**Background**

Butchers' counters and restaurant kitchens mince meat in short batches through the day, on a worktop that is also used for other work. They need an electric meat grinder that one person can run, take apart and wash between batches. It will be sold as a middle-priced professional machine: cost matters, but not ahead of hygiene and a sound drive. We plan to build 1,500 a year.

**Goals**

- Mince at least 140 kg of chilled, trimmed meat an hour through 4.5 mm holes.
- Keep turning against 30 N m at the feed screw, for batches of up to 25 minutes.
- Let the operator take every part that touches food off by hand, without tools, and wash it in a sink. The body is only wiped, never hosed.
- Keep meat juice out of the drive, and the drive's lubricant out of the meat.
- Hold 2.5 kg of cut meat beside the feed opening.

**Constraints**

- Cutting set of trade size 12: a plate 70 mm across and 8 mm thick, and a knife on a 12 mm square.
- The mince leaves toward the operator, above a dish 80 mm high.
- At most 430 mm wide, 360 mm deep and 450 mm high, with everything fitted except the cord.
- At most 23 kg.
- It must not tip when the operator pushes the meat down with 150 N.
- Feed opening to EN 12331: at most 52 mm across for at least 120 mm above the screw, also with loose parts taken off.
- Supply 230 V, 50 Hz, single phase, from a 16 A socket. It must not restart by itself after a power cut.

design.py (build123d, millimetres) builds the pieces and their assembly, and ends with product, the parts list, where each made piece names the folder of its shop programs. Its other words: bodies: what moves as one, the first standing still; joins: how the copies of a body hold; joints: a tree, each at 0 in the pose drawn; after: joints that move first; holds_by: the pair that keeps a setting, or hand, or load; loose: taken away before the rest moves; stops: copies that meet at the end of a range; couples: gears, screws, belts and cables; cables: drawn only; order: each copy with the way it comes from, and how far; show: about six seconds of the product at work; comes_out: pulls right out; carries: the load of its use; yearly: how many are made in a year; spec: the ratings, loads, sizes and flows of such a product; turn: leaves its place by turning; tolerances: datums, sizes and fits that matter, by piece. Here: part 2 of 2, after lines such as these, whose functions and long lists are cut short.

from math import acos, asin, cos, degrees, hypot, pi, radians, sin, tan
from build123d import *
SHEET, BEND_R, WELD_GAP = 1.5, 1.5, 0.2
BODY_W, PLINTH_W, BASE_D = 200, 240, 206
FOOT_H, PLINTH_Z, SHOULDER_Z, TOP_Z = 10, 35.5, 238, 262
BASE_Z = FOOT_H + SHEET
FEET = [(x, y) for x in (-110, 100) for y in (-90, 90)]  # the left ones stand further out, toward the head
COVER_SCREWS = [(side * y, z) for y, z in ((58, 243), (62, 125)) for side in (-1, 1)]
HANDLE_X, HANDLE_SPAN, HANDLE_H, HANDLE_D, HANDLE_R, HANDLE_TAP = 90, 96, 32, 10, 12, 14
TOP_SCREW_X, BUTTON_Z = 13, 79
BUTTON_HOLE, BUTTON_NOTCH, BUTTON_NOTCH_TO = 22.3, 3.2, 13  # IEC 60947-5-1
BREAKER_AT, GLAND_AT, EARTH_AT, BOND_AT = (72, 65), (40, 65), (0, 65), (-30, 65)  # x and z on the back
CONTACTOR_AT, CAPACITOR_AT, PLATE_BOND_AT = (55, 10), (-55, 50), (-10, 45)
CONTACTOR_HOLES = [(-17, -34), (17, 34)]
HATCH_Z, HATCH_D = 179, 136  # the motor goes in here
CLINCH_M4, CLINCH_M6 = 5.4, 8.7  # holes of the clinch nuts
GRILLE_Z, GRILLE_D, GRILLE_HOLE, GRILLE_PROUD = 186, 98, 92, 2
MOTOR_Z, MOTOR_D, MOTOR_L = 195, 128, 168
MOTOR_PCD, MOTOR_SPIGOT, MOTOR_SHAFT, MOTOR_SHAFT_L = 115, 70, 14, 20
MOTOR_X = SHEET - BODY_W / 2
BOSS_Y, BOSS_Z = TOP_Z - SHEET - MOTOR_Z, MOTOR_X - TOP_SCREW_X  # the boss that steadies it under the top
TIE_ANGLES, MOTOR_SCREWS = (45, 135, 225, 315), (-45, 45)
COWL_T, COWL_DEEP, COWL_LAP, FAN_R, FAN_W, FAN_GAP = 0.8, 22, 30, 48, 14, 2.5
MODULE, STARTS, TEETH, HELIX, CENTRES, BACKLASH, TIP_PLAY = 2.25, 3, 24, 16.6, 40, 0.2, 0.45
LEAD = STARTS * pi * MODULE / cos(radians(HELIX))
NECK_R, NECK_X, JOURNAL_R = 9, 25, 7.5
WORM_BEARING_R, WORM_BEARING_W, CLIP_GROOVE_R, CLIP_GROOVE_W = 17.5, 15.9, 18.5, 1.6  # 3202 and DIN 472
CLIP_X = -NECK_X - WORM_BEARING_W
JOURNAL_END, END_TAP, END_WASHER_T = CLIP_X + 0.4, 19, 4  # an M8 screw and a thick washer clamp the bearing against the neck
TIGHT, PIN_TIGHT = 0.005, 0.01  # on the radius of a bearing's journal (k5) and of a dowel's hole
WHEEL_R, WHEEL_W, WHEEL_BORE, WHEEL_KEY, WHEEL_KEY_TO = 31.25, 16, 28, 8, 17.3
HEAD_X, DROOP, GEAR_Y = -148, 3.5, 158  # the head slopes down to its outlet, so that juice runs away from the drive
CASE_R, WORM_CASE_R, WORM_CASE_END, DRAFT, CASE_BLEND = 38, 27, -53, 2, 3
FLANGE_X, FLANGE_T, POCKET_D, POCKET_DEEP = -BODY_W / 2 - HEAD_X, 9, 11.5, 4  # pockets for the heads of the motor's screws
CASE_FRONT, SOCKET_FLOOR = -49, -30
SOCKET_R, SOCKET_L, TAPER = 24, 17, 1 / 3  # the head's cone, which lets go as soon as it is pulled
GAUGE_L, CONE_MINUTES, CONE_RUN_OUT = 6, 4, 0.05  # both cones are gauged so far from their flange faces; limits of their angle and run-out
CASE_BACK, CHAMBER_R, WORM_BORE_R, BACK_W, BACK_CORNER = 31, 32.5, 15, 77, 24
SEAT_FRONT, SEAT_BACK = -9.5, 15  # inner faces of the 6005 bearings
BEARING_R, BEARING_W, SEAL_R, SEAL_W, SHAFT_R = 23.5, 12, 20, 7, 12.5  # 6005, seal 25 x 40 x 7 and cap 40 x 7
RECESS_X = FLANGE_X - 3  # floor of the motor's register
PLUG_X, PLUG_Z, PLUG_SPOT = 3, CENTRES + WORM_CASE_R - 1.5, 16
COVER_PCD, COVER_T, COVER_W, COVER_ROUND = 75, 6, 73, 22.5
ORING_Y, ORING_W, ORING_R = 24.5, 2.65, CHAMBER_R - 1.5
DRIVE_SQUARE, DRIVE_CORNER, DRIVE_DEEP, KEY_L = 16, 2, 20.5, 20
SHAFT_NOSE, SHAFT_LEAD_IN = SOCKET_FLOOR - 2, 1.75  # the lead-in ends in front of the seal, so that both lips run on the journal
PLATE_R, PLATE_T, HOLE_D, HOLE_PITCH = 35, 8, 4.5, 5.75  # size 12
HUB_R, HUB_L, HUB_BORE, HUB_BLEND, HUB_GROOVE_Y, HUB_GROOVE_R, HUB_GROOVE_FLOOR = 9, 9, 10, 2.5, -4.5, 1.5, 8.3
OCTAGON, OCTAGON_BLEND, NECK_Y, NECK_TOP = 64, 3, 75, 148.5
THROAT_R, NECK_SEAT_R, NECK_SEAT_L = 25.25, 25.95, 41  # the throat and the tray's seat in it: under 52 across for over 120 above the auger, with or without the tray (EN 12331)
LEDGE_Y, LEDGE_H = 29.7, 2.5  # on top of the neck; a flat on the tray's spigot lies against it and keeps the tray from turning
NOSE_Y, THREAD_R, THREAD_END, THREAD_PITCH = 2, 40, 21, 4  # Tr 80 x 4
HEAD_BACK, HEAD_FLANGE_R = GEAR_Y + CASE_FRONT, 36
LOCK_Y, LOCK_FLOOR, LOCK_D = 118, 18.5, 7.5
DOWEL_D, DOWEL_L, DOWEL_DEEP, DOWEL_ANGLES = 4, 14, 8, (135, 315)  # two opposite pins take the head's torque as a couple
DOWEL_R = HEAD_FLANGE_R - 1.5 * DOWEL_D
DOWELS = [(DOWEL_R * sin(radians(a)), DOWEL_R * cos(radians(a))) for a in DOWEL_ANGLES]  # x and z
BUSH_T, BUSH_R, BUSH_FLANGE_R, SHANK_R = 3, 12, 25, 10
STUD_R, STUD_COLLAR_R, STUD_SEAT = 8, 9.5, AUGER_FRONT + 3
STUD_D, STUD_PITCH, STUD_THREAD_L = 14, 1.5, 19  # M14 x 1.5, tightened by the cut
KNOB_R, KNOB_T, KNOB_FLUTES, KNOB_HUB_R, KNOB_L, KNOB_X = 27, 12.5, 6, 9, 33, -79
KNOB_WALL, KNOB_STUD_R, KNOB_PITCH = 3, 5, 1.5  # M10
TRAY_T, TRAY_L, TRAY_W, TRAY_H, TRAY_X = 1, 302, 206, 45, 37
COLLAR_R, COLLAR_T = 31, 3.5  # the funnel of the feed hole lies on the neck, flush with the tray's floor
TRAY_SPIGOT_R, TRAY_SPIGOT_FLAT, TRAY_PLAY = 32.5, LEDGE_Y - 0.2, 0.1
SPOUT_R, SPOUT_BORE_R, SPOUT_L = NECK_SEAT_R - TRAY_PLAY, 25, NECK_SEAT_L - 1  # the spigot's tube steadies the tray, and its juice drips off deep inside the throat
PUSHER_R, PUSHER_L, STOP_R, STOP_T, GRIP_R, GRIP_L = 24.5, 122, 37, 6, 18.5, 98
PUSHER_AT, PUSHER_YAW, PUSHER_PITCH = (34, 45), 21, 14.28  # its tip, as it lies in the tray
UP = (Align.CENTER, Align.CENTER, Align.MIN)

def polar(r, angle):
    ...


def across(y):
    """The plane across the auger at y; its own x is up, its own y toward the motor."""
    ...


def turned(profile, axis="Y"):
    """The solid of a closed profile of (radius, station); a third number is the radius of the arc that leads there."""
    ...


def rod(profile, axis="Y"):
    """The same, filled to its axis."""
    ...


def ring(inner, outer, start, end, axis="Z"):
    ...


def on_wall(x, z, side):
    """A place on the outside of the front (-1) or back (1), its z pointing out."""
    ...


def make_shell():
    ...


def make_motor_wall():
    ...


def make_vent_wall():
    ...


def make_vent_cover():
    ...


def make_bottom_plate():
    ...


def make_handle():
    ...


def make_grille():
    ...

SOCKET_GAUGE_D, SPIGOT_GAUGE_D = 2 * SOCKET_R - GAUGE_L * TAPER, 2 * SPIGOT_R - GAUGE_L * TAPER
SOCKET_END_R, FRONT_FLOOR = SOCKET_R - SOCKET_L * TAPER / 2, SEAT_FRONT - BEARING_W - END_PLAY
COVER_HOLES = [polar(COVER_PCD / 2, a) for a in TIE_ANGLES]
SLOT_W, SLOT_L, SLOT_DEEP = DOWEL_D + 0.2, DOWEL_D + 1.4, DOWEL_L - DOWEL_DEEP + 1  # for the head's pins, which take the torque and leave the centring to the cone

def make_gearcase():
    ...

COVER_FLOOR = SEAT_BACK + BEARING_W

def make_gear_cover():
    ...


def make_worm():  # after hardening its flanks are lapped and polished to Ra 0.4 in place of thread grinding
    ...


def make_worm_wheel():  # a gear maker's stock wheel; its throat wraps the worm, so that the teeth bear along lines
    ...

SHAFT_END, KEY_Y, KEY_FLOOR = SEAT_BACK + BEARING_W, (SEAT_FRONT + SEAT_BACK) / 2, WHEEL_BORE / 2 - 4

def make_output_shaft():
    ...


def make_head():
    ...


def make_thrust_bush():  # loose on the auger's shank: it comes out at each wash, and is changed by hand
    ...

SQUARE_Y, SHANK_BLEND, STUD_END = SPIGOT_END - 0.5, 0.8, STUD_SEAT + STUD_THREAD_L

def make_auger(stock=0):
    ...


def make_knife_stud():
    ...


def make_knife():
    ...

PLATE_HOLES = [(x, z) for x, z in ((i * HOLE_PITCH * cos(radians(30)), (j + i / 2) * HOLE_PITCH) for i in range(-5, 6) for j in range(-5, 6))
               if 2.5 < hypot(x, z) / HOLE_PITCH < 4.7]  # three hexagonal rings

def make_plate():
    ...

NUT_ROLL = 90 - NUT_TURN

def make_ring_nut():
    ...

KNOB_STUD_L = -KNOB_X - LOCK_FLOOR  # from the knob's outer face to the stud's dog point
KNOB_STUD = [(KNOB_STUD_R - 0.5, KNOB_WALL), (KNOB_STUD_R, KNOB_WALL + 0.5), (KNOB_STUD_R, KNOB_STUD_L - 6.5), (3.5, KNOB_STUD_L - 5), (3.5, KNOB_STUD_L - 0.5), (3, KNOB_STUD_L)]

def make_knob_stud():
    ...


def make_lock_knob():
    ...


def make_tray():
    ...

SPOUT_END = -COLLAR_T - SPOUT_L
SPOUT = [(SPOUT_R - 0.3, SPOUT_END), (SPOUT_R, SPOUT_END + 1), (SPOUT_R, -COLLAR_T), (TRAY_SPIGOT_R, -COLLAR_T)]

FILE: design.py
COLLAR = [(TRAY_SPIGOT_R, 0), (COLLAR_R, 0), (COLLAR_R, TRAY_T)]
FUNNEL = [(COLLAR_R - 1.5, TRAY_T), (SPOUT_BORE_R, 1 - COLLAR_T), (SPOUT_BORE_R, SPOUT_END)]

def make_tray_spigot():
    with BuildPart() as spigot:
        add(turned(SPOUT + COLLAR + FUNNEL, "Z"))
        with Locations((0, TRAY_SPIGOT_FLAT)):
            Box(OCTAGON, OCTAGON, COLLAR_T, align=(Align.CENTER, Align.MIN, Align.MAX), mode=Mode.SUBTRACT)
    return spigot.part


PUSHER_END = PUSHER_L + STOP_T + GRIP_L
PUSHER_RAM = [(PUSHER_R - 2, 0), (PUSHER_R, 2, -2), (PUSHER_R, PUSHER_L), (STOP_R - 2, PUSHER_L), (STOP_R, PUSHER_L + 2, -2), (STOP_R, PUSHER_L + STOP_T - 2)]
PUSHER_GRIP = [(STOP_R - 2, PUSHER_L + STOP_T, -2), (GRIP_R + 2.5, PUSHER_L + STOP_T), (GRIP_R + 0.5, PUSHER_L + STOP_T + 2, 2), (GRIP_R - 0.5, PUSHER_END - 2), (GRIP_R - 2.5, PUSHER_END, -2)]


def make_pusher():
    return rod(PUSHER_RAM + PUSHER_GRIP, "Z")


# ---------------------------------------------------------------- bought parts

def make_motor():
    """The flange's face on z = 0, the body below it, +y up."""
    with BuildPart() as motor:
        with BuildSketch():
            Circle(MOTOR_D / 2 - 11)
            with PolarLocations(MOTOR_D / 2 - 7, 20, 0):
                Rectangle(13, 2.5)  # fins
        extrude(amount=-MOTOR_L)
        with Locations((0, 0, -12), (0, 0, -MOTOR_L)):
            Cylinder(MOTOR_D / 2, 12, align=UP)  # end shields
        with BuildSketch(Plane.XY.offset(-MOTOR_L)), PolarLocations(MOTOR_D / 2 - 2, 4):
            Rectangle(18, 62)
        extrude(amount=12, mode=Mode.SUBTRACT)  # the cooling air passes here
        add(turned([(17, 0), (MOTOR_SPIGOT / 2 - 0.01, 0), (MOTOR_SPIGOT / 2 - 0.01, 3.7), (MOTOR_SPIGOT / 2 - 0.3, 4), (17, 4)], "Z"))
        with Locations(*[(y, 0) for y in MOTOR_SCREWS]):
            Hole(3, 12)  # M6
        with BuildSketch(Plane.ZX.offset(MOTOR_D / 2 - 14)), Locations((BOSS_Z, 0)):
            Circle(9)
        extrude(amount=BOSS_Y - MOTOR_D / 2 + 14)
        with Locations(Plane.ZX.offset(BOSS_Y)), Locations((BOSS_Z, 0)):
            Hole(3, 12)  # M6 in the steadying boss
        with Locations((0, 8 - MOTOR_D / 2, -MOTOR_L / 2)):
            Box(24, 14, 50)  # terminal block
        with PolarLocations(MOTOR_PCD / 2, 4, 45):
            Hole(3.3)
        Hole(MOTOR_SHAFT / 2 + 0.1)
    return motor.part


def make_motor_cowl():
    """It turns the fan's air along the fins and guards the blades; it is dished for the through-bolts."""
    back = -MOTOR_L - COWL_DEEP
    with BuildPart() as cowl:
        for wall, mode in ((0, Mode.ADD), (COWL_T, Mode.SUBTRACT)):
            with BuildPart(mode=mode):
                with Locations((0, 0, back + wall)):
                    Cylinder(MOTOR_D / 2 + COWL_T - wall, COWL_DEEP + COWL_LAP, align=UP)
                with BuildSketch(Plane.XY.offset(back)), PolarLocations(MOTOR_PCD / 2 + 10, 4, 45):
                    SlotCenterToCenter(20, 13 + 2 * wall)
                extrude(amount=COWL_DEEP - COWL_T + wall, mode=Mode.SUBTRACT)
        with BuildSketch(Plane.XY.offset(back)):
            with Locations(*[at for at in GridLocations(7.5, 7.5, 12, 12).local_locations if at.position.length < FAN_R - 6]):
                Rectangle(6, 6)
            with PolarLocations(MOTOR_PCD / 2, 4, 45):
                Circle(3.3)
        extrude(amount=COWL_DEEP, mode=Mode.SUBTRACT)
    return cowl.part


def make_motor_shaft():
    with BuildPart() as shaft:
        add(rod([(MOTOR_SHAFT / 2, -MOTOR_L - FAN_GAP - FAN_W), (MOTOR_SHAFT / 2, MOTOR_SHAFT_L - 0.7), (MOTOR_SHAFT / 2 - 0.7, MOTOR_SHAFT_L)], "Z"))
        with Locations((-MOTOR_SHAFT / 2 + 0.5, 0, 10)):
            Box(5, 4.97, 16)  # key, h9
        with Locations((0, 0, -MOTOR_L - FAN_GAP - FAN_W / 2)):
            Cylinder(15, FAN_W)
            with PolarLocations(FAN_R - 18, 7):
                Box(36, 2, FAN_W)  # fan
    return shaft.part


def make_seal(r, outer):
    """Lip seal with a dust lip: air side on z = 0."""
    return turned([(outer - 0.5, 0), (outer, 0.7), (outer, SEAL_W), (outer - 2, SEAL_W), (outer - 2, 2), (r + 2.2, 2), (r + 2.5, 6.5), (r + 1.6, 6.5), (r, 5), (r + 1.4, 2), (r, 0.6), (r + 1.5, 0)], "Z")


def make_circlip(groove_r, free_r, thick, gap):
    with BuildPart() as clip:
        add(ring(min(groove_r, free_r), max(groove_r, free_r), 0, thick))
        Box(gap, 40, 10, align=(Align.CENTER, Align.MAX, Align.CENTER), mode=Mode.SUBTRACT)
    return clip.part


def make_key():
    with BuildPart() as key:
        with BuildSketch():
            SlotOverall(KEY_L, WHEEL_KEY, rotation=90)
        extrude(amount=7)
    return key.part


def make_screw(d, length, head_d, head_h, key, button=False):
    crown = (0.2 * head_d + 0.4, head_h, -0.55 * head_d) if button else (head_d / 2 - 0.4, head_h)
    with BuildPart() as screw:
        add(rod([(0.4 * d, -length), (d / 2, 0.1 * d - length), (d / 2, 0), (head_d / 2, 0), (head_d / 2, 0.5 if button else head_h - 0.4), crown], "Z"))
        with BuildSketch(Plane.XY.offset(head_h)):
            RegularPolygon(key / 2, 6, major_radius=False)
        extrude(amount=-0.55 * head_h, mode=Mode.SUBTRACT)
    return screw.part


def make_nut(d, flats, height):
    with BuildPart() as nut:
        with BuildSketch():
            RegularPolygon(flats / 2, 6, major_radius=False)
            Circle(d / 2, mode=Mode.SUBTRACT)
        extrude(amount=height)
    return nut.part


def make_clinch_nut(d, shank, body, height):
    return turned([(d / 2, -0.9), (shank / 2, -0.9), (shank / 2, 0), (body / 2, 0), (body / 2, height), (d / 2, height)], "Z")


def make_dowel(d, length):
    return rod([(0.4 * d, 0), (d / 2, 0.1 * d), (d / 2, length - 0.1 * d), (0.4 * d, length)], "Z")


def make_foot():
    return turned([(2.15, 0), (10, 0), (9, 2 - FOOT_H), (7, -FOOT_H, 2.2), (4.5, -FOOT_H), (4.5, -3.4), (2.15, -3.4)], "Z")


def make_oil_plug():
    with BuildPart() as plug:
        add(rod([(3.3, -9), (4, -8.3), (4, 0), (6.5, 0), (6.5, 2.5), (2.5, 4.5, -7)], "Z"))
        with BuildSketch(Plane.XY.offset(4.5)):
            RegularPolygon(1.5, 6, major_radius=False)
        extrude(amount=-3, mode=Mode.SUBTRACT)
    return plug.part


BEZEL_L, BEZEL_W, BEZEL_H, KEY_GAP, KEY_TRAVEL, START_H, STOP_H = 58, 32, 11, 11, 3, 14, 18


def key_outline(grow, side):
    with BuildSketch() as key:
        SlotOverall(BEZEL_L - 6 + 2 * grow, BEZEL_W - 6 + 2 * grow, rotation=90)
        with Locations((0, side * (KEY_GAP / 2 + 2 - grow + BEZEL_L / 2))):
            Rectangle(BEZEL_L, BEZEL_L, mode=Mode.INTERSECT)
        fillet(key.vertices().group_by(Axis.Y)[0 if side > 0 else -1], 1.5 + grow / 2)
    return key.sketch


def make_button_bezel():
    with BuildPart() as bezel:
        with BuildSketch():
            SlotOverall(BEZEL_L, BEZEL_W, rotation=90)
        extrude(amount=BEZEL_H)
        for side in (-1, 1):
            with BuildSketch(Plane.XY.offset(2)):
                add(key_outline(0.15, side))
            extrude(amount=BEZEL_H, mode=Mode.SUBTRACT)
        with Locations((0, 0, BEZEL_H)):
            Box(BEZEL_W - 6, KEY_GAP, 1, mode=Mode.SUBTRACT)  # the window between the buttons
        add(ring(8, 11, -18, 0))
        with Locations((0, BUTTON_NOTCH_TO - 1.7, 0.2 - SHEET)):
            Box(BUTTON_NOTCH - 0.2, 3, SHEET, align=UP)  # its key in the panel's notch
    return bezel.part


def make_button_key(side, top):
    with BuildPart() as key:
        with BuildSketch(Plane.XY.offset(2 + KEY_TRAVEL)):
            add(key_outline(0, side))
        extrude(amount=top - 2 - KEY_TRAVEL)
    return key.part


def button_skin(wall):
    with BuildPart() as skin:
        with BuildSketch():
            SlotOverall(BEZEL_L + 2 * wall, BEZEL_W + 2 * wall, rotation=90)
        extrude(amount=BEZEL_H + wall)
        for side, top in ((1, START_H), (-1, STOP_H)):
            with BuildSketch():
                add(key_outline(0.5 + 2 * wall, side))
            extrude(amount=top + wall)
            if wall:
                fillet(skin.faces().sort_by(Axis.Z)[-1].edges(), 1.2)
    return skin.part


def make_button_boot():
    with BuildPart() as boot:
        add(button_skin(1.5))
        add(button_skin(0), mode=Mode.SUBTRACT)
    return boot.part


def make_contact_blocks():
    with BuildPart() as blocks:
        with Locations((0, 0, -52)):
            Box(30, 40, 42, align=UP)
        with Locations((0, 0, -18)):
            Cylinder(11, 8, align=UP, mode=Mode.SUBTRACT)
    return blocks.part


def make_contactor():
    with BuildPart() as contactor:
        Box(45, 78, 4, align=UP)
        Box(45, 58, 45, align=UP)
        Box(45, 26, 57, align=UP)
        with Locations(*CONTACTOR_HOLES):
            Hole(2.25, 10)
    return contactor.part


def make_capacitor():
    with BuildPart() as capacitor:
        add(rod([(3.3, -10), (4, -9.3), (4, 0), (20, 0), (20, 94)], "Z"))
        with Locations((-8, 0, 94), (8, 0, 94)):
            Box(6.3, 0.8, 9, align=UP)
    return capacitor.part


def make_breaker():
    """Its body behind z = 0, its threaded neck and reset button before it."""
    with BuildPart() as breaker:
        add(rod([(5.5, 0), (5.5, 10), (3.5, 10), (3.5, 14)], "Z"))
        with Locations((0, 0, -32)):
            Box(15, 29, 32, align=UP)
        with Locations((0, -9, -41), (0, 9, -41)):
            Box(6.3, 0.8, 9, align=UP)
    return breaker.part


def make_gland():
    with BuildPart() as gland:
        add(rod([(8, -8), (8, 0), (9, 0), (9, 16), (7, 16), (7, 27)], "Z"))
        add(make_nut(10, 19, 14))
        with BuildSketch(Plane.XY.offset(17)):
            RectangleRounded(14, 27, 2)  # the clamp that takes a pull on the cord
            with Locations((7, -9), (7, 9)):
                Rectangle(5, 6)
        extrude(amount=8)
        Hole(4.2)
    return gland.part


def make_ring_terminal():
    with BuildPart() as terminal:
        with BuildSketch():
            Circle(4.25)
            Rectangle(9, 3.4, align=(Align.MIN, Align.CENTER))
            Circle(2.15, mode=Mode.SUBTRACT)
        extrude(amount=0.8)
        with Locations((0, 0, 2)):
            add(ring(1.2, 2.45, 7.8, 18.3, "X"))
    return terminal.part


def make_mains_plug():
    with BuildPart() as plug:
        add(rod([(18.4, 0), (18.4, 17.5), (19.75, 17.5), (19.75, 21.5), (8, 38), (5.5, 62)], "Z"))
        with Locations((-9.5, 0, -19), (9.5, 0, -19)):
            Cylinder(2.4, 19, align=UP)
    return plug.part


# ---------------------------------------------------------------- places

GEAR = Pos(HEAD_X, 0, MOTOR_Z) * Rot(DROOP, 0, 0) * Pos(0, 0, -CENTRES)
WORM = GEAR * Pos(0, 0, CENTRES)
HEAD = GEAR * Pos(0, -GEAR_Y, 0)
NECK = HEAD * Pos(0, NECK_Y, NECK_TOP + COLLAR_T)  # under the tray's floor
BACKWARD, RIGHT, LEFT, DOWN = Rot(-90, 0, 0), Rot(0, 90, 0), Rot(0, -90, 0), Rot(180, 0, 0)  # where a part's own z points
KNOB = HEAD * Pos(KNOB_X, LOCK_Y, 0) * RIGHT * Rot(0, 0, 30)
MOTOR = Plane((MOTOR_X, 0, MOTOR_Z), (0, -1, 0), (-1, 0, 0)).location
SIDE = Plane.YZ.offset(BODY_W / 2).location
BUTTON, GLAND, BREAKER = on_wall(0, BUTTON_Z, -1), on_wall(*GLAND_AT, 1), on_wall(*BREAKER_AT, 1) * Pos(0, 0, -SHEET)
CONTACTOR, CAPACITOR = Pos(*CONTACTOR_AT, BASE_Z), Pos(*CAPACITOR_AT, BASE_Z + 4)
EARTH, BOND, PLATE_BOND = STUDS = on_wall(*EARTH_AT, 1) * DOWN, on_wall(*BOND_AT, 1) * DOWN, Pos(*PLATE_BOND_AT, FOOT_H)  # the cord's earth has a stud to itself
LUGS = [stud * Pos(0, 0, SHEET + 0.8 * layer) * Rot(0, 0, turn) for stud, layer, turn in ((EARTH, 1, 90), (BOND, 1, 90), (BOND, 2, -90), (PLATE_BOND, 1, 90))]
MAINS = Pos(-120, 240, 19.75) * RIGHT * Rot(0, 0, 90)

PUSHER_LIFT = NECK_TOP + COLLAR_T + TRAY_T + (PUSHER_R - 2) * cos(radians(PUSHER_PITCH)) + 2 - 2 * sin(radians(PUSHER_PITCH))
PUSHER = HEAD * Pos(*PUSHER_AT, PUSHER_LIFT) * Rot(0, 0, PUSHER_YAW) * Rot(0, 90 - PUSHER_PITCH, 0)
SEATED = NECK * Pos(0, 0, TRAY_T - PUSHER_L)  # the pusher at work, its collar on the tray

if __name__ == "__main__":
    screw_m4, screw_m6 = make_screw(4, 10, 7, 4, 3), make_screw(6, 10, 10.5, 3.3, 4, button=True)
    cover_screw, handle_screw, tie_bolt = make_screw(4, 16, 7, 4, 3), make_screw(5, 12, 8.5, 5, 4), make_screw(6, 180, 10, 6, 5)
    nut_m4, nut_m6, foot = make_clinch_nut(4, CLINCH_M4, 7.9, 2), make_clinch_nut(6, CLINCH_M6, 11, 4), make_foot()
    seal, washer = make_seal(SHAFT_R, SEAL_R), ring(2.65, 5, 0, 1)
    inner, outer = ring(SHAFT_R, 16, 0, BEARING_W), ring(16.05, BEARING_R, 0, BEARING_W)
    bearings = [GEAR * Pos(0, y, 0) * BACKWARD for y in (SEAT_FRONT - BEARING_W, SEAT_BACK)]
    handle_feet = [Pos(HANDLE_X, side * HANDLE_SPAN / 2, TOP_Z - SHEET) * DOWN for side in (-1, 1)]
    assembly = Compound(children=[
        make_shell(),  # Shell-1
        Rot(0, 0, 180) * make_motor_wall(),  # Motor wall-1
        make_vent_wall(),  # Vent wall-1
        SIDE * make_vent_cover(),  # Vent cover-1
        SIDE * Pos(0, GRILLE_Z, SHEET) * make_grille(),  # Grille-1
        *[SIDE * Pos(*at, SHEET) * screw_m6 for at in COVER_SCREWS],  # Button screw
        Pos(TOP_SCREW_X, 0, TOP_Z) * screw_m6,  # Button screw-5
        *[MOTOR * Pos(y, 0, SHEET) * screw_m6 for y in MOTOR_SCREWS],  # Button screw
        *[SIDE * Pos(*at, -SHEET) * DOWN * nut_m6 for at in COVER_SCREWS],  # Clinch nut M6
        Pos(HANDLE_X, 0, TOP_Z) * make_handle(),  # Handle-1
        *[place * washer for place in handle_feet],  # Handle washer
        *[place * Pos(0, 0, 1) * handle_screw for place in handle_feet],  # Handle screw
        Pos(0, 0, FOOT_H) * make_bottom_plate(),  # Bottom plate-1
        *[Pos(*at, FOOT_H) * foot for at in FEET],  # Foot
        *[Pos(*at, FOOT_H - 3.4) * DOWN * screw_m4 for at in FEET],  # Screw M4
        *[CONTACTOR * Pos(*at, 4) * screw_m4 for at in CONTACTOR_HOLES],  # Screw M4
        *[Pos(*at, BASE_Z + SHEET) * nut_m4 for at in FEET],  # Clinch nut M4
        *[CONTACTOR * Pos(*at, -SHEET) * DOWN * nut_m4 for at in CONTACTOR_HOLES],  # Clinch nut M4
        MOTOR * make_motor(),  # Motor-1
        MOTOR * make_motor_cowl(),  # Motor cowl-1
        MOTOR * Rot(0, 0, -DROOP) * make_motor_shaft(),  # Motor shaft-1
        *[MOTOR * Pos(*polar(MOTOR_PCD / 2, a), -MOTOR_L - COWL_T) * DOWN * tie_bolt for a in TIE_ANGLES],  # Tie bolt
        GEAR * make_gearcase(),  # Gearcase-1
        GEAR * make_gear_cover(),  # Gear cover-1
        GEAR * Pos(0, ORING_Y, 0) * BACKWARD * Torus(ORING_R + 1, 1),  # Cover O-ring-1
        *[GEAR * Pos(x, CASE_BACK + COVER_T, z) * BACKWARD * cover_screw for x, z in COVER_HOLES],  # Cover screw
        GEAR * Pos(PLUG_X, 0, PLUG_Z) * make_oil_plug(),  # Oil plug-1
        WORM * make_worm(),  # Worm-1
        WORM * Pos(CLIP_X, 0, 0) * RIGHT * ring(JOURNAL_R, 11, 0, WORM_BEARING_W),  # Worm bearing inner ring-1
        WORM * Pos(CLIP_X, 0, 0) * RIGHT * ring(11.05, WORM_BEARING_R, 0, WORM_BEARING_W),  # Worm bearing outer ring-1
        WORM * Pos(CLIP_X, 0, 0) * LEFT * ring(4.2, 10.5, 0, END_WASHER_T),  # End washer-1
        WORM * Pos(CLIP_X - END_WASHER_T, 0, 0) * LEFT * make_screw(8, 16, 14, 4.4, 5, button=True),  # End screw-1
        WORM * Pos(CLIP_X, 0, 0) * LEFT * make_circlip(CLIP_GROOVE_R, 15.1, 1.5, 7),  # Bore circlip-1
        WORM * Pos(WORM_CASE_END, 0, 0) * RIGHT * turned([(0, 0), (SEAL_R, 0), (SEAL_R, SEAL_W), (SEAL_R - 2, SEAL_W), (SEAL_R - 2, 2), (0, 2)], "Z"),  # Sealing cap-1
        WORM * Pos(RECESS_X, 0, 0) * LEFT * seal,  # Shaft seal-1
        GEAR * Pos(0, SOCKET_FLOOR, 0) * BACKWARD * seal,  # Shaft seal-2
        GEAR * make_worm_wheel(),  # Worm wheel-1
        GEAR * make_output_shaft(),  # Output shaft-1
        GEAR * Pos(0, KEY_Y, KEY_FLOOR) * make_key(),  # Wheel key-1
        *[place * inner for place in bearings],  # Shaft bearing inner ring
        *[place * outer for place in bearings],  # Shaft bearing outer ring
        HEAD * make_head(),  # Head-1
        *[HEAD * Pos(x, HEAD_BACK - DOWEL_DEEP, z) * BACKWARD * make_dowel(DOWEL_D, DOWEL_L) for x, z in DOWELS],  # Locating pin
        HEAD * make_thrust_bush(),  # Thrust bush-1
        HEAD * make_auger(),  # Auger-1
        HEAD * make_knife_stud(),  # Knife stud-1
        HEAD * Pos(0, PLATE_T, 0) * make_knife(),  # Knife-1
        HEAD * make_plate(),  # Plate-1
        HEAD * Rot(0, NUT_ROLL, 0) * make_ring_nut(),  # Ring nut-1
        KNOB * make_lock_knob(),  # Lock knob-1
        KNOB * make_knob_stud(),  # Knob stud-1
        NECK * Pos(TRAY_X, 0, 0) * make_tray(),  # Tray-1
        NECK * make_tray_spigot(),  # Tray spigot-1
        PUSHER * make_pusher(),  # Pusher-1
        BUTTON * make_button_bezel(),  # Button bezel-1
        BUTTON * make_button_key(1, START_H),  # Start button-1
        BUTTON * make_button_key(-1, STOP_H),  # Stop button-1
        BUTTON * make_button_boot(),  # Button boot-1
        BUTTON * Pos(0, 0, -SHEET) * DOWN * make_nut(22, 27, 5),  # Button nut-1
        BUTTON * make_contact_blocks(),  # Contact blocks-1
        CONTACTOR * make_contactor(),  # Contactor-1
        CAPACITOR * make_capacitor(),  # Capacitor-1
        *[Pos(*CAPACITOR_AT, z) * make_nut(8, 13, 4) for z in (BASE_Z, FOOT_H - 4)],  # Capacitor nut
        BREAKER * make_breaker(),  # Circuit breaker-1
        BREAKER * Pos(0, 0, SHEET) * make_nut(11, 14, 3),  # Breaker nut-1
        GLAND * make_gland(),  # Cable gland-1
        GLAND * Pos(0, 0, -SHEET) * DOWN * make_nut(16, 22, 5),  # Gland nut-1
        *[stud * Cylinder(2, 12, align=UP) for stud in STUDS],  # Earth stud
        *[stud * Pos(0, 0, SHEET) * ring(2.15, 4.5, 0, 0.8) for stud in STUDS],  # Earth washer
        *[lug * make_ring_terminal() for lug in LUGS],  # Earth terminal
        *[LUGS[k] * Pos(0, 0, 0.8) * make_nut(4, 7, 5) for k in (0, 2, 3)],  # Earth nut
        MAINS * make_mains_plug(),  # Mains plug-1
    ])


def at(place, x=0, y=0, z=0):
    return [round(v, 3) for v in (place * Pos(x, y, z)).position]


def way(place, x, y, z):
    return [round(v, 6) for v in (place * Pos(x, y, z)).position - place.position]


def copies(name, count, first=1):
    return [f"{name}-{k}" for k in range(first, first + count)]


def made(name, material, finish, **more):
    return {name: {"folder": name.lower().replace(" ", "_"), "material": material, "finish": finish, **more}}


def bought(name, sold_as, material, finish, **more):
    return {name: {"bought": sold_as, "material": material, "finish": finish, **more}}


def thread(male, d, pitch, start, end):
    return {"male": male, "d": d, "pitch": pitch, "from": start, "to": end}


def cone(d, size, face, bore):
    """Limits of a cone to ISO 3040: its diameter in the gauge plane, measured from the face, its angle, and its run-out to the bore."""
    return {"taper": f"1:{1 / TAPER:g}", "face": face, "gauge_plane": GAUGE_L, "d": round(d, 2), "size": size, "angle_minutes": [-CONE_MINUTES, CONE_MINUTES],
            "run_out": CONE_RUN_OUT, "run_out_to": bore, "ra": 1.6, "gauge": "stepped taper gauge from the face, every piece; angle and run-out on the CMM, 1 in 10"}


def put(names, direction, travel, **more):
    return {"put": [names] if isinstance(names, str) else names, "from": direction, "travel": travel, **more}


def core(colour, *through, d=2.6):
    return {"d": d, "finish": colour + " plastic", "through": [["frame", point, direction] for point, direction in through]}


def swing(start, end):
    """The axis and the degrees of the one turn that carries the pusher from one place to another."""
    (a, b), (c, d) = [[(place * Pos(0, 0, z)).position for z in (0, PUSHER_END)] for place in (start, end)]
    axis = Plane((a + c) / 2, z_dir=c - a).intersect(Plane((b + d) / 2, z_dir=d - b))
    before, after = [(v - axis.position).cross(axis.direction) for v in (a, c)]
    return Axis(axis.position, before.cross(after)), round(before.get_angle(after), 3)


PIVOT, UPRIGHT = swing(PUSHER, SEATED)
LIFTED = 170
OUT, IN, NECK_UP = way(HEAD, 0, -1, 0), way(HEAD, 0, 1, 0), way(HEAD, 0, 0, 1)
X, NX, Z, NZ = [1, 0, 0], [-1, 0, 0], [0, 0, 1], [0, 0, -1]
PANEL_OUT, PANEL_IN, BACK_OUT, BACK_IN = way(BUTTON, 0, 0, 1), way(BUTTON, 0, 0, -1), way(GLAND, 0, 0, 1), way(GLAND, 0, 0, -1)
STAINLESS, HARD_STAINLESS, BRUSHED, POLISHED = "stainless steel 304", "hardened stainless steel 420", "brushed stainless steel", "polished stainless steel"
MOTOR_UNIT = "built-in single-phase capacitor induction motor 230 V 750 W S2 30 min 1400 rpm, 128 x 168, spigot 70, shaft 14, through-bolts on 115, with fan, cowl and thermal protector"
WORM_BEARING = "double-row angular contact ball bearing 3202, 15 x 35 x 15.9"
BUTTON_UNIT = "twin push button 22 mm, start 1 NO and stop 1 NC, 230 V 10 A, with boot, IP66"
GLAND_UNIT = "nylon cable gland M16 x 1.5 with a two-screw strain-relief clamp for an 8 mm cord"
BREAKER_UNIT = "thermal circuit breaker 6 A 250 V, push to reset, neck M11 x 1"

# Terminals: the contactor's 1, 3, 13, A1 in its back row, and 2, 4, 14, A2 in its front row
L1, L2, AUX_IN, A1, T1, T2, AUX_OUT, A2 = [at(CONTACTOR, x, y, 45) for y in (21, -21) for x in (-16, -5.5, 5.5, 16)]
STOP_IN, STOP_OUT, START_IN, START_OUT = [at(BUTTON, x, y, -52) for y in (-12, 12) for x in (-8, 8)]
U1, U2, Z1, PROTECTOR_IN, PROTECTOR_OUT, MOTOR_EARTH = [at(MOTOR, x, 1 - MOTOR_D / 2, z - MOTOR_L / 2) for x, z in ((-6, -18), (-6, -6), (-6, 6), (6, -12), (6, 4), (-6, 18))]
CORD_END, BREAKER_IN, BREAKER_OUT = at(GLAND, z=-12), at(BREAKER, 0, -9, -41), at(BREAKER, 0, 9, -41)
EARTH_LUG, MOTOR_LUG, BOND_LUG, PLATE_LUG = [at(lug, 18.3, 0, 2) for lug in LUGS]

product = {
    "name": "Electric meat grinder, size 12",
    "yearly": 1500,
    "pieces": {
        **made("Shell", STAINLESS, BRUSHED), **made("Motor wall", STAINLESS, BRUSHED), **made("Vent wall", STAINLESS, BRUSHED),  # the polishing step of brushed pieces is a belt that leaves a grain
        **made("Vent cover", STAINLESS, BRUSHED), **made("Bottom plate", STAINLESS, BRUSHED), **made("Handle", STAINLESS, BRUSHED),
        **made("Grille", "PP", "black plastic"),
        **made("Gearcase", "aluminium A356", "polished aluminium", threads=[thread(False, 2 * KNOB_STUD_R, KNOB_PITCH, [-CASE_R, LOCK_Y - GEAR_Y, 0], [-SOCKET_R, LOCK_Y - GEAR_Y, 0])]),
        **made("Gear cover", "aluminium 6061-T6", "polished aluminium"),
        **made("Worm", "case-hardening steel 16MnCr5", "steel", threads=[thread(False, 8, 1.25, [JOURNAL_END, 0, 0], [JOURNAL_END + END_TAP - 4, 0, 0])]),
        **made("Output shaft", "stainless steel 420", "steel"),
        **made("Head", STAINLESS, POLISHED),
        **made("Thrust bush", "acetal (POM)", "white plastic"),  # the food-safe bearing grade with PTFE
        **made("Auger", STAINLESS, POLISHED, threads=[thread(False, STUD_D, STUD_PITCH, [0, STUD_SEAT, 0], [0, STUD_END + 4, 0])]),
        **made("Knife stud", "stainless steel 420", POLISHED, threads=[thread(True, STUD_D, STUD_PITCH, [0, STUD_SEAT + 3, 0], [0, STUD_END, 0])]),
        **made("Knife", "stainless steel 420", "stainless steel"), **made("Plate", "stainless steel 420", "stainless steel"),
        **made("Ring nut", STAINLESS, POLISHED),
        **made("Lock knob", "PA6-GF30", "black plastic"),
        **made("Knob stud", "stainless steel 303", "stainless steel", threads=[thread(True, 2 * KNOB_STUD_R, KNOB_PITCH, [0, 0, KNOB_L + 6], [0, 0, KNOB_STUD[2][1]])]),
        **made("Tray", STAINLESS, POLISHED), **made("Tray spigot", STAINLESS, POLISHED), **made("Pusher", "HDPE", "white plastic"),
        **bought("Button screw", "ISO7380 M6x10 with thread lock", STAINLESS, POLISHED), **bought("Handle screw", "ISO4762 M5x12 with thread lock", STAINLESS, "stainless steel"),
        **bought("Screw M4", "ISO4762 M4x10 with thread lock", STAINLESS, "stainless steel"), **bought("Cover screw", "ISO4762 M4x16 with thread lock", STAINLESS, "stainless steel"),
        **bought("Tie bolt", "motor through-bolt M6 x 180, hexagon socket, with thread lock", "steel", "zinc steel", grams=42, threads=[thread(True, 6, 1, [0, 0, -180], [0, 0, -156])]),
        **bought("Clinch nut M4", "CLINCH M4", HARD_STAINLESS, "stainless steel"), **bought("Clinch nut M6", "CLINCH M6", HARD_STAINLESS, "stainless steel"),  # harder than the sheet that they go into
        **bought("Handle washer", "ISO7089 M5", STAINLESS, "stainless steel"),
        **bought("Foot", "firm rubber foot 20 x 10 with steel washer, for M4, 35 kg", "rubber", "black rubber", grams=4),
        **bought("Motor", MOTOR_UNIT, "aluminium", "grey paint", grams=8500, threads=[thread(False, 6, 1, [0, BOSS_Y - 12, BOSS_Z], [0, BOSS_Y, BOSS_Z]), *[thread(False, 6, 1, [y, 0, 0], [y, 0, -12]) for y in MOTOR_SCREWS]]),
        **bought("Motor cowl", MOTOR_UNIT, "mild steel", "black paint", grams=200),
        **bought("Motor shaft", MOTOR_UNIT, "steel C45", "steel", grams=350),
        "Cover O-ring": {"bought": "ORING 62x2", "material": "rubber NBR"},
        **bought("Oil plug", "breather plug M8 with sealing lip", "PA6", "black plastic", grams=1, threads=[thread(True, 8, 1.25, [0, 0, 0], [0, 0, -9])]),
        **bought("Worm wheel", "throated worm wheel, 40 centres, 8:1, module 2.25, 24 teeth, right hand, CuSn12, bore 28 H7 with keyway", "phosphor bronze", "bronze", grams=305),
        **bought("Worm bearing inner ring", WORM_BEARING, "bearing steel 100Cr6", "steel", grams=22), **bought("Worm bearing outer ring", WORM_BEARING, "bearing steel 100Cr6", "steel", grams=44),
        "Shaft bearing inner ring": {"bought": "BEARING 6005"}, "Shaft bearing outer ring": {"bought": "BEARING 6005"},
        **bought("End washer", "thick washer DIN 7349 M8, 8.4 x 21 x 4", "steel", "zinc steel", grams=9), **bought("End screw", "ISO7380 M8x16 with thread lock", "steel", "blackened steel"),
        **bought("Bore circlip", "bore circlip DIN 472 35 x 1.5, groove 37 x 1.6", "spring steel", "blackened steel", grams=3.5, flexible=True),
        **bought("Sealing cap", "sealing cap 40 x 7, nbr", "rubber NBR", "black rubber", grams=13),
        **bought("Shaft seal", "rotary shaft seal 25 x 40 x 7, type AS, fkm", "rubber FKM", "black rubber", grams=12),
        **bought("Wheel key", "round-ended key 8 x 7 x 20 to DIN 6885", "steel C45", "steel", grams=8),
        **bought("Locating pin", "hardened dowel pin 4 m6 x 14, stainless C1, ISO 8734", HARD_STAINLESS, "stainless steel", grams=1.4),
        **bought("Button bezel", BUTTON_UNIT, "PA6", "light grey plastic", grams=14, threads=[thread(True, 22, 1.5, [0, 0, -1], [0, 0, -18])]),
        **bought("Start button", BUTTON_UNIT, "PC", "#18d070 plastic", grams=2), **bought("Stop button", BUTTON_UNIT, "PC", "#f0407f plastic", grams=2),
        **bought("Button boot", BUTTON_UNIT, "silicone", "clear", grams=6),
        **bought("Button nut", BUTTON_UNIT, "PA6", "grey plastic", grams=3, threads=[thread(False, 22, 1.5, [0, 0, 0], [0, 0, 5])]),
        **bought("Contact blocks", BUTTON_UNIT, "PA6", "grey plastic", grams=30),
        **bought("Contactor", "mini contactor 9 A AC-3 with 1 NO auxiliary contact, coil 230 V", "PA6", "grey plastic", grams=180),
        **bought("Capacitor", "motor run capacitor 25 uF 450 V, 40 x 94, tags, M8 stud", "PP", "white plastic", grams=139, threads=[thread(True, 8, 1.25, [0, 0, -10], [0, 0, 0])]),
        **bought("Capacitor nut", "ISO4035 M8 with thread lock", STAINLESS, "stainless steel"),
        **bought("Circuit breaker", BREAKER_UNIT, "PA6", "black plastic", grams=16, threads=[thread(True, 11, 1, [0, 0, 0], [0, 0, 10])]),
        **bought("Breaker nut", BREAKER_UNIT, "PA6", "black plastic", grams=0.5, threads=[thread(False, 11, 1, [0, 0, 0], [0, 0, 3])]),
        **bought("Cable gland", GLAND_UNIT, "PA6", "black plastic", grams=6, threads=[thread(True, 16, 1.5, [0, 0, 0], [0, 0, -8])]),
        **bought("Gland nut", GLAND_UNIT, "PA6", "black plastic", grams=1.3, threads=[thread(False, 16, 1.5, [0, 0, 0], [0, 0, 5])]),
        **bought("Earth stud", "STUD M4x12", HARD_STAINLESS, "stainless steel"), **bought("Earth washer", "ISO7089 M4", STAINLESS, "stainless steel"),
        **bought("Earth nut", "ISO10511 M4", STAINLESS, "stainless steel"),
        **bought("Earth terminal", "insulated ring terminal for M4, 2.5 mm2", "copper", "tin", grams=0.8),
        **bought("Mains plug", "earthed mains plug CEE 7/7, 16 A 250 V, moulded on 2 m of rubber cord 3 x 1.5 mm2", "PVC", "black plastic", grams=264),
    },

    "bodies": {
        "frame": ["Shell-1"],  # head and plate are fast only while knob and ring nut are tight, and come off for washing
        "rotor": ["Motor shaft-1", "Worm-1", "Worm bearing inner ring-1", "End washer-1", "End screw-1"],
        "spindle": ["Output shaft-1", "Worm wheel-1", "Wheel key-1", *copies("Shaft bearing inner ring", 2), "Auger-1", "Knife stud-1", "Knife-1"],  # auger and knife slip off their squares for washing
        "nut": ["Ring nut-1"], "knob": ["Lock knob-1", "Knob stud-1"], "tray": ["Tray-1", "Tray spigot-1"], "pusher": ["Pusher-1"],
        "start": ["Start button-1"], "stop": ["Stop button-1"],  # the boot gives with each button
    },
    "joins": [
        ["Motor wall-1", "Shell-1", "weld"], ["Vent wall-1", "Shell-1", "weld"], ["Tray spigot-1", "Tray-1", "weld"],  # TIG, ground smooth; a jig sets the spigot's flat square to the tray
        *[[nut, "Vent wall-1", "press"] for nut in copies("Clinch nut M6", 4)], *[[nut, "Shell-1", "press"] for nut in copies("Clinch nut M4", 4)],
        *[[part, "Bottom plate-1", "press"] for part in (*copies("Clinch nut M4", 2, 5), "Earth stud-3")], *[[stud, "Shell-1", "press"] for stud in copies("Earth stud", 2)],  # all clinched: the sheet flows into their grooves
        ["Grille-1", "Vent cover-1", "snap"], ["Lock knob-1", "Knob stud-1", "overmould"],
        *[[part, "Gearcase-1", "press"] for part in ("Shaft seal-1", "Shaft seal-2", "Sealing cap-1")],  # seals and cap are drawn as fitted; their rubber is larger when free
        ["Worm bearing inner ring-1", "Worm-1", "press"], *[[part, "Output shaft-1", "press"] for part in copies("Shaft bearing inner ring", 2)],
        *[[pin, "Head-1", "press"] for pin in copies("Locating pin", 2)],
    ],
    "joints": [
        {"name": "motor", "type": "hinge", "on": "frame", "moves": "rotor", "at": at(WORM), "axis": X},
        {"name": "auger", "type": "hinge", "on": "frame", "moves": "spindle", "at": at(GEAR), "axis": OUT},
        {"name": "ring nut", "type": "screw", "on": "frame", "moves": "nut", "at": at(HEAD), "axis": OUT, "pitch": THREAD_PITCH, "range": [0, 1620],
         "comes_out": True, "holds_by": ["Ring nut-1", "Plate-1"]},
        {"name": "lock", "type": "screw", "on": "frame", "moves": "knob", "at": at(KNOB), "axis": NX, "pitch": KNOB_PITCH, "range": [0, 3600],
         "comes_out": True, "holds_by": ["Knob stud-1", "Head-1"]},
        {"name": "tray", "type": "slide", "on": "frame", "moves": "tray", "at": at(NECK), "axis": NECK_UP, "range": [0, SPOUT_L + 20], "comes_out": True},
        {"name": "pusher", "type": "turn-slide", "on": "tray", "moves": "pusher", "at": PIVOT.position, "axis": NECK_UP, "about": PIVOT.direction,
         "range": {"slide": [0, LIFTED], "turn": [0, UPRIGHT]}, "after": {"pusher.slide": LIFTED}, "loose": True},  # it is free: a hand lifts it, stands it up and lowers it into the throat
        *[{"name": name, "type": "slide", "on": "frame", "moves": name, "at": at(BUTTON, 0, y), "axis": PANEL_IN, "range": [0, KEY_TRAVEL]} for name, y in (("start", 16), ("stop", -16))],
    ],
    "stops": [
        {"joint": "ring nut", "at": 0, "between": ["Ring nut-1", "Plate-1"]}, {"joint": "lock", "at": 0, "between": ["Knob stud-1", "Head-1"]},
        {"joint": "tray", "at": 0, "between": ["Tray spigot-1", "Head-1"]},
    ],
    "couples": [{"follows": "auger", "drive": "motor", "ratio": STARTS / TEETH, "between": ["Worm wheel-1", "Worm-1"]}],
    "cables": [  # the cord is 2 m long, and the wires to the bottom plate have slack to lay it aside
        {"d": 8.4, "finish": "black rubber", "through": [["frame", at(MAINS, z=62), X], ["frame", [20, 200, 10], [0.5, -0.8, 0.3]], ["frame", at(GLAND, z=30), BACK_IN], ["frame", CORD_END, BACK_IN]]},
        core("brown", (CORD_END, BACK_IN), ([52, 42, 78], [0.8, -0.4, 0.4]), (BREAKER_IN, BACK_OUT)), core("brown", (BREAKER_OUT, BACK_IN), ([55, 36, 72], NX), (L1, NZ)),
        core("blue", (CORD_END, BACK_IN), (L2, NZ)),
        core("#9acd32", (CORD_END, BACK_IN), (at(EARTH, 0, 35, 15), way(EARTH, 0, -0.6, -0.8)), (EARTH_LUG, way(EARTH, 0, -1, 0))),
        core("#9acd32", (MOTOR_LUG, way(LUGS[1], 1, 0, 0)), ([-25, 40, 102], [0, -1, 0]), (MOTOR_EARTH, Z)),
        core("#9acd32", (BOND_LUG, way(LUGS[2], 1, 0, 0)), (PLATE_LUG, way(LUGS[3], -1, 0, 0))),
        core("brown", (L1, Z), (PROTECTOR_IN, Z)), core("red", (PROTECTOR_OUT, NZ), ([-10, -15, 80], [0.3, -0.3, -0.9]), (STOP_IN, PANEL_OUT)),  # a hot winding drops the coil like the stop button
        core("red", (STOP_OUT, PANEL_IN), ([0, -28, 82], Z), (START_IN, PANEL_OUT)),
        core("red", (START_IN, PANEL_IN), ([40, 10, 92], [0.7, 0.7, 0]), (AUX_IN, NZ)), core("red", (START_OUT, PANEL_IN), (AUX_OUT, NZ)),
        core("red", (AUX_OUT, Z), (at(CONTACTOR, 11, 0, 72), [0, 1, 0]), (A1, NZ)), core("blue", (A2, Z), (at(CONTACTOR, 5, 0, 80), [0, 1, 0]), (L2, NZ)),
        core("brown", (T1, Z), (U1, Z)), core("blue", (T2, Z), (U2, Z)),
        core("black", (at(CAPACITOR, 8, 0, 103), Z), ([-15, 30, 120], [0.7, -0.7, 0]), (U1, Z)), core("black", (at(CAPACITOR, -8, 0, 103), Z), ([-40, 22, 122], [0.7, -0.7, 0]), (Z1, Z)),
    ],
    "order": [
        {"group": "vent wall", "steps": [{"put": ["Vent wall-1"]}, put(copies("Clinch nut M6", 4), NX, 10)]},
        {"put": ["Shell-1"]}, put(copies("Clinch nut M4", 4), Z, 8), put(copies("Earth stud", 2), BACK_OUT, 15),
        put("Motor wall-1", NX, 40), put("@vent wall", X, 40),
        put("Handle-1", Z, 20), put(copies("Handle washer", 2), NZ, 10), put(copies("Handle screw", 2), NZ, 20),
        put(["Button bezel-1", "Start button-1", "Stop button-1", "Button boot-1"], PANEL_OUT, 30), put("Button nut-1", PANEL_IN, 25), put("Contact blocks-1", PANEL_IN, 15),
        put("Cable gland-1", BACK_OUT, 15), put("Gland nut-1", BACK_IN, 15), put("Mains plug-1", Z, 30),
        {"put": ["Circuit breaker-1"], "path": [way(BREAKER, 0, 0, -20), [0, -40, 0], [0, 0, -90]]}, put("Breaker nut-1", BACK_OUT, 15),
        put(copies("Earth washer", 2), BACK_IN, 15), put(copies("Earth terminal", 2), BACK_IN, 15), put("Earth terminal-3", BACK_IN, 15), put(copies("Earth nut", 2), BACK_IN, 15),
        {"put": ["Motor-1", "Motor cowl-1", "Motor shaft-1"], "path": [[5, 0, 0], [0, 0, HATCH_Z - MOTOR_Z], [230, 0, 0]]}, put(copies("Button screw", 2, 6), NX, 15), put("Button screw-5", Z, 15),
        {"group": "spindle", "steps": [
            {"put": ["Output shaft-1"]}, put("Wheel key-1", NECK_UP, 10), put(["Shaft bearing inner ring-1", "Shaft bearing outer ring-1"], OUT, 25),
            put("Worm wheel-1", IN, 40), put(["Shaft bearing inner ring-2", "Shaft bearing outer ring-2"], IN, 15)]},
        {"group": "gear cover", "steps": [{"put": ["Gear cover-1"]}, put("Cover O-ring-1", OUT, 10)]},
        {"group": "gearbox", "steps": [
            {"put": ["Gearcase-1"]}, put("@spindle", IN, 65), put("Shaft seal-2", OUT, 30), put("@gear cover", IN, 20), put(copies("Cover screw", 4), IN, 20),
            put("Worm-1", X, 95, lead=LEAD, at=at(WORM)), put(["Worm bearing inner ring-1", "Worm bearing outer ring-1"], NX, 30),
            put("End washer-1", NX, 20), put("End screw-1", NX, 30), put("Bore circlip-1", NX, 20), put("Sealing cap-1", NX, 10), put("Shaft seal-1", X, 15), put("Oil plug-1", NECK_UP, 15)]},
        put("@gearbox", NX, 40), put(copies("Tie bolt", 4), X, 220),
        {"group": "bottom", "steps": [
            {"put": ["Bottom plate-1"]}, put(copies("Clinch nut M4", 2, 5), NZ, 8), put("Earth stud-3", NZ, 15), put("Contactor-1", Z, 10), put(copies("Screw M4", 2, 5), Z, 15),
            {"group": "capacitor", "steps": [{"put": ["Capacitor-1"]}, put("Capacitor nut-1", NZ, 15)]}, put("@capacitor", Z, 15), put("Capacitor nut-2", NZ, 15),
            put("Earth washer-3", Z, 15), put("Earth terminal-4", Z, 15), put("Earth nut-3", Z, 15)]},
        put("@bottom", NZ, 120), put(copies("Foot", 4), NZ, 10), put(copies("Screw M4", 4), NZ, 25),
        {"group": "vent", "steps": [{"put": ["Vent cover-1"]}, put("Grille-1", X, 10)]}, put("@vent", X, 15), put(copies("Button screw", 4), X, 15),
        {"group": "head", "steps": [{"put": ["Head-1"]}, put(copies("Locating pin", 2), IN, 12)]},
        put("@head", OUT, 30),
        {"group": "knob", "steps": [{"put": ["Knob stud-1"]}, put("Lock knob-1", NX, 35)]}, put("@knob", NX, 25),  # the knob is moulded on its stud
        {"group": "auger", "steps": [{"put": ["Auger-1"]}, put("Knife stud-1", OUT, 25), put("Thrust bush-1", IN, 50)]}, put("@auger", OUT, 150),
        put("Knife-1", OUT, 35), put("Plate-1", OUT, 25), put("Ring nut-1", OUT, 20, lead=THREAD_PITCH, at=at(HEAD)),
        {"group": "tray", "steps": [{"put": ["Tray-1"]}, put("Tray spigot-1", way(HEAD, 0, 0, -1), 10)]}, put("@tray", NECK_UP, SPOUT_L + 10),
        put("Pusher-1", NECK_UP, 80),
    ],
    "show": [
        {"move": {"start": KEY_TRAVEL}, "seconds": 0.4}, {"move": {"start": 0}, "seconds": 0.3},
        {"move": {"motor": 1440, "pusher.slide": LIFTED}, "seconds": 1, "steady": True}, {"move": {"motor": 2880, "pusher.turn": UPRIGHT}, "seconds": 1, "steady": True},
        {"move": {"motor": 5760, "pusher.slide": 0}, "seconds": 2, "steady": True}, {"move": {"motor": 7200}, "seconds": 1, "steady": True},
        {"move": {"stop": KEY_TRAVEL}, "seconds": 0.4}, {"move": {"stop": 0}, "seconds": 0.3},
    ],
    "carries": [{"on": ["Tray-1"], "newtons": 30}],
    "tolerances": {
        "Gearcase": {"general": f"ISO 2768-mK; cone 1:3 D{SOCKET_GAUGE_D:g} H8, {GAUGE_L} deep", "datums": [[FLANGE_X, 0, CENTRES + 50], [RECESS_X + 1, 0, CENTRES + MOTOR_SPIGOT / 2]],
                     "cones": [cone(SOCKET_GAUGE_D, "H8", [0, CASE_FRONT, DOWEL_R], [0, SEAT_FRONT - 6, -BEARING_R])],
                     "features": [{"at": [CLIP_X + 5, 0, CENTRES + WORM_BEARING_R], "size": "H7", "position": 0.04, "ra": 1.6},
                                  {"at": [0, SEAT_FRONT - 6, -BEARING_R], "size": "H7", "position": 0.05, "ra": 1.6}, {"at": [0, CASE_BACK - 5, -CHAMBER_R], "size": "H7", "position": 0.05},
                                  {"at": [0, FRONT_FLOOR, -SEAL_R], "place": 0.05}, {"at": [0, CASE_BACK, -CHAMBER_R - 3], "place": 0.05},
                                  {"at": [0, SOCKET_FLOOR - 1, SOCKET_END_R], "size": "H8", "position": 0.05}, {"at": [0, CASE_FRONT, DOWEL_R], "place": 0.05},
                                  {"at": [-DOWEL_R, LOCK_Y - GEAR_Y, 0], "position": 0.1}, {"at": [0, SOCKET_FLOOR + SEAL_W, SEAL_R - 1], "place": 0.1},
                                  *[{"at": at(across(CASE_FRONT).location * Rot(0, 0, a), DOWEL_R, side * SLOT_W / 2, SLOT_DEEP / 2), "place": 0.05} for a in DOWEL_ANGLES for side in (-1, 1)]]},
        "Gear cover": {"general": "ISO 2768-mK", "datums": [[0, CASE_BACK, -CHAMBER_R - 2], [0, CASE_BACK - 2, CHAMBER_R - 0.03]],
                       "features": [{"at": [0, SEAT_BACK + 6, BEARING_R], "size": "H7", "position": 0.03}, {"at": [0, COVER_FLOOR, BEARING_R - 1], "place": 0.05}]},
        "Output shaft": {"general": "ISO 2768-mK", "datums": [[0, SEAT_BACK, -SHAFT_R - 0.5], [0, SEAT_BACK + 5, SHAFT_R + TIGHT]],
                         "features": [{"at": [0, SEAT_FRONT, -SHAFT_R - 0.5], "place": 0.05}, {"at": [0, SHAFT_NOSE, SHAFT_R - 2], "place": 0.1}]},
        "Head": {"general": f"ISO 2768-mK; cone 1:3 D{SPIGOT_GAUGE_D:g} h8 {GAUGE_L} from A", "datums": [[0, HEAD_BACK, DOWEL_R], [0, HEAD_BACK + 5, BUSH_R]],
                 "cones": [cone(SPIGOT_GAUGE_D, "h8", [0, HEAD_BACK, DOWEL_R], [0, HEAD_BACK + 5, BUSH_R])],
                 "features": [*[{"at": [x, HEAD_BACK - DOWEL_DEEP / 2, z], "position": 0.1} for x, z in DOWELS], {"at": [-LOCK_FLOOR - 1, LOCK_Y, 0], "size": "H12", "position": 0.2},
                              {"at": [NECK_SEAT_R, NECK_Y, NECK_TOP - 10], "size": "H8", "ra": 1.6}, {"at": [0, NECK_Y + LEDGE_Y, NECK_TOP + 1], "place": 0.1}]},
        "Knob stud": {"general": "ISO 2768-mK", "features": [{"at": [KNOB_STUD[3][0], 0, KNOB_STUD_L - 2], "size": "h11"}]},
        "Tray spigot": {"general": "ISO 2768-mK", "datums": [[COLLAR_R, 0, -COLLAR_T], [SPOUT_R, 0, -10]],
                        "features": [{"at": [SPOUT_R, 0, -10], "size": "h8", "ra": 1.6}, {"at": [0, TRAY_SPIGOT_FLAT, -COLLAR_T / 2], "place": 0.1}]},
        "Plate": {"general": "ISO 2768-mK", "datums": [[0, PLATE_T, HUB_R], [0, PLATE_T / 2, PLATE_R]], "features": [{"at": [0, 0, HUB_BORE / 2], "size": "H7", "position": 0.05, "ra": 0.4}]},
    },
    "spec": {
        "volts": 230, "watts": 750, "grams": 20000,  # watts at the motor's shaft; it draws about 5 A
        "flows": [{"of": "meat", "in": at(NECK, z=-10), "out": at(HEAD, PLATE_HOLES[0][0], 1, PLATE_HOLES[0][1])}],
        "work": [{"drive": "motor", "by": "motor", "out": "auger", "travel": 45, "newtons": 30000, "rated": 5120}],
        "loads": [{"joint": "auger", "newton_metres": 35}],
    },
}
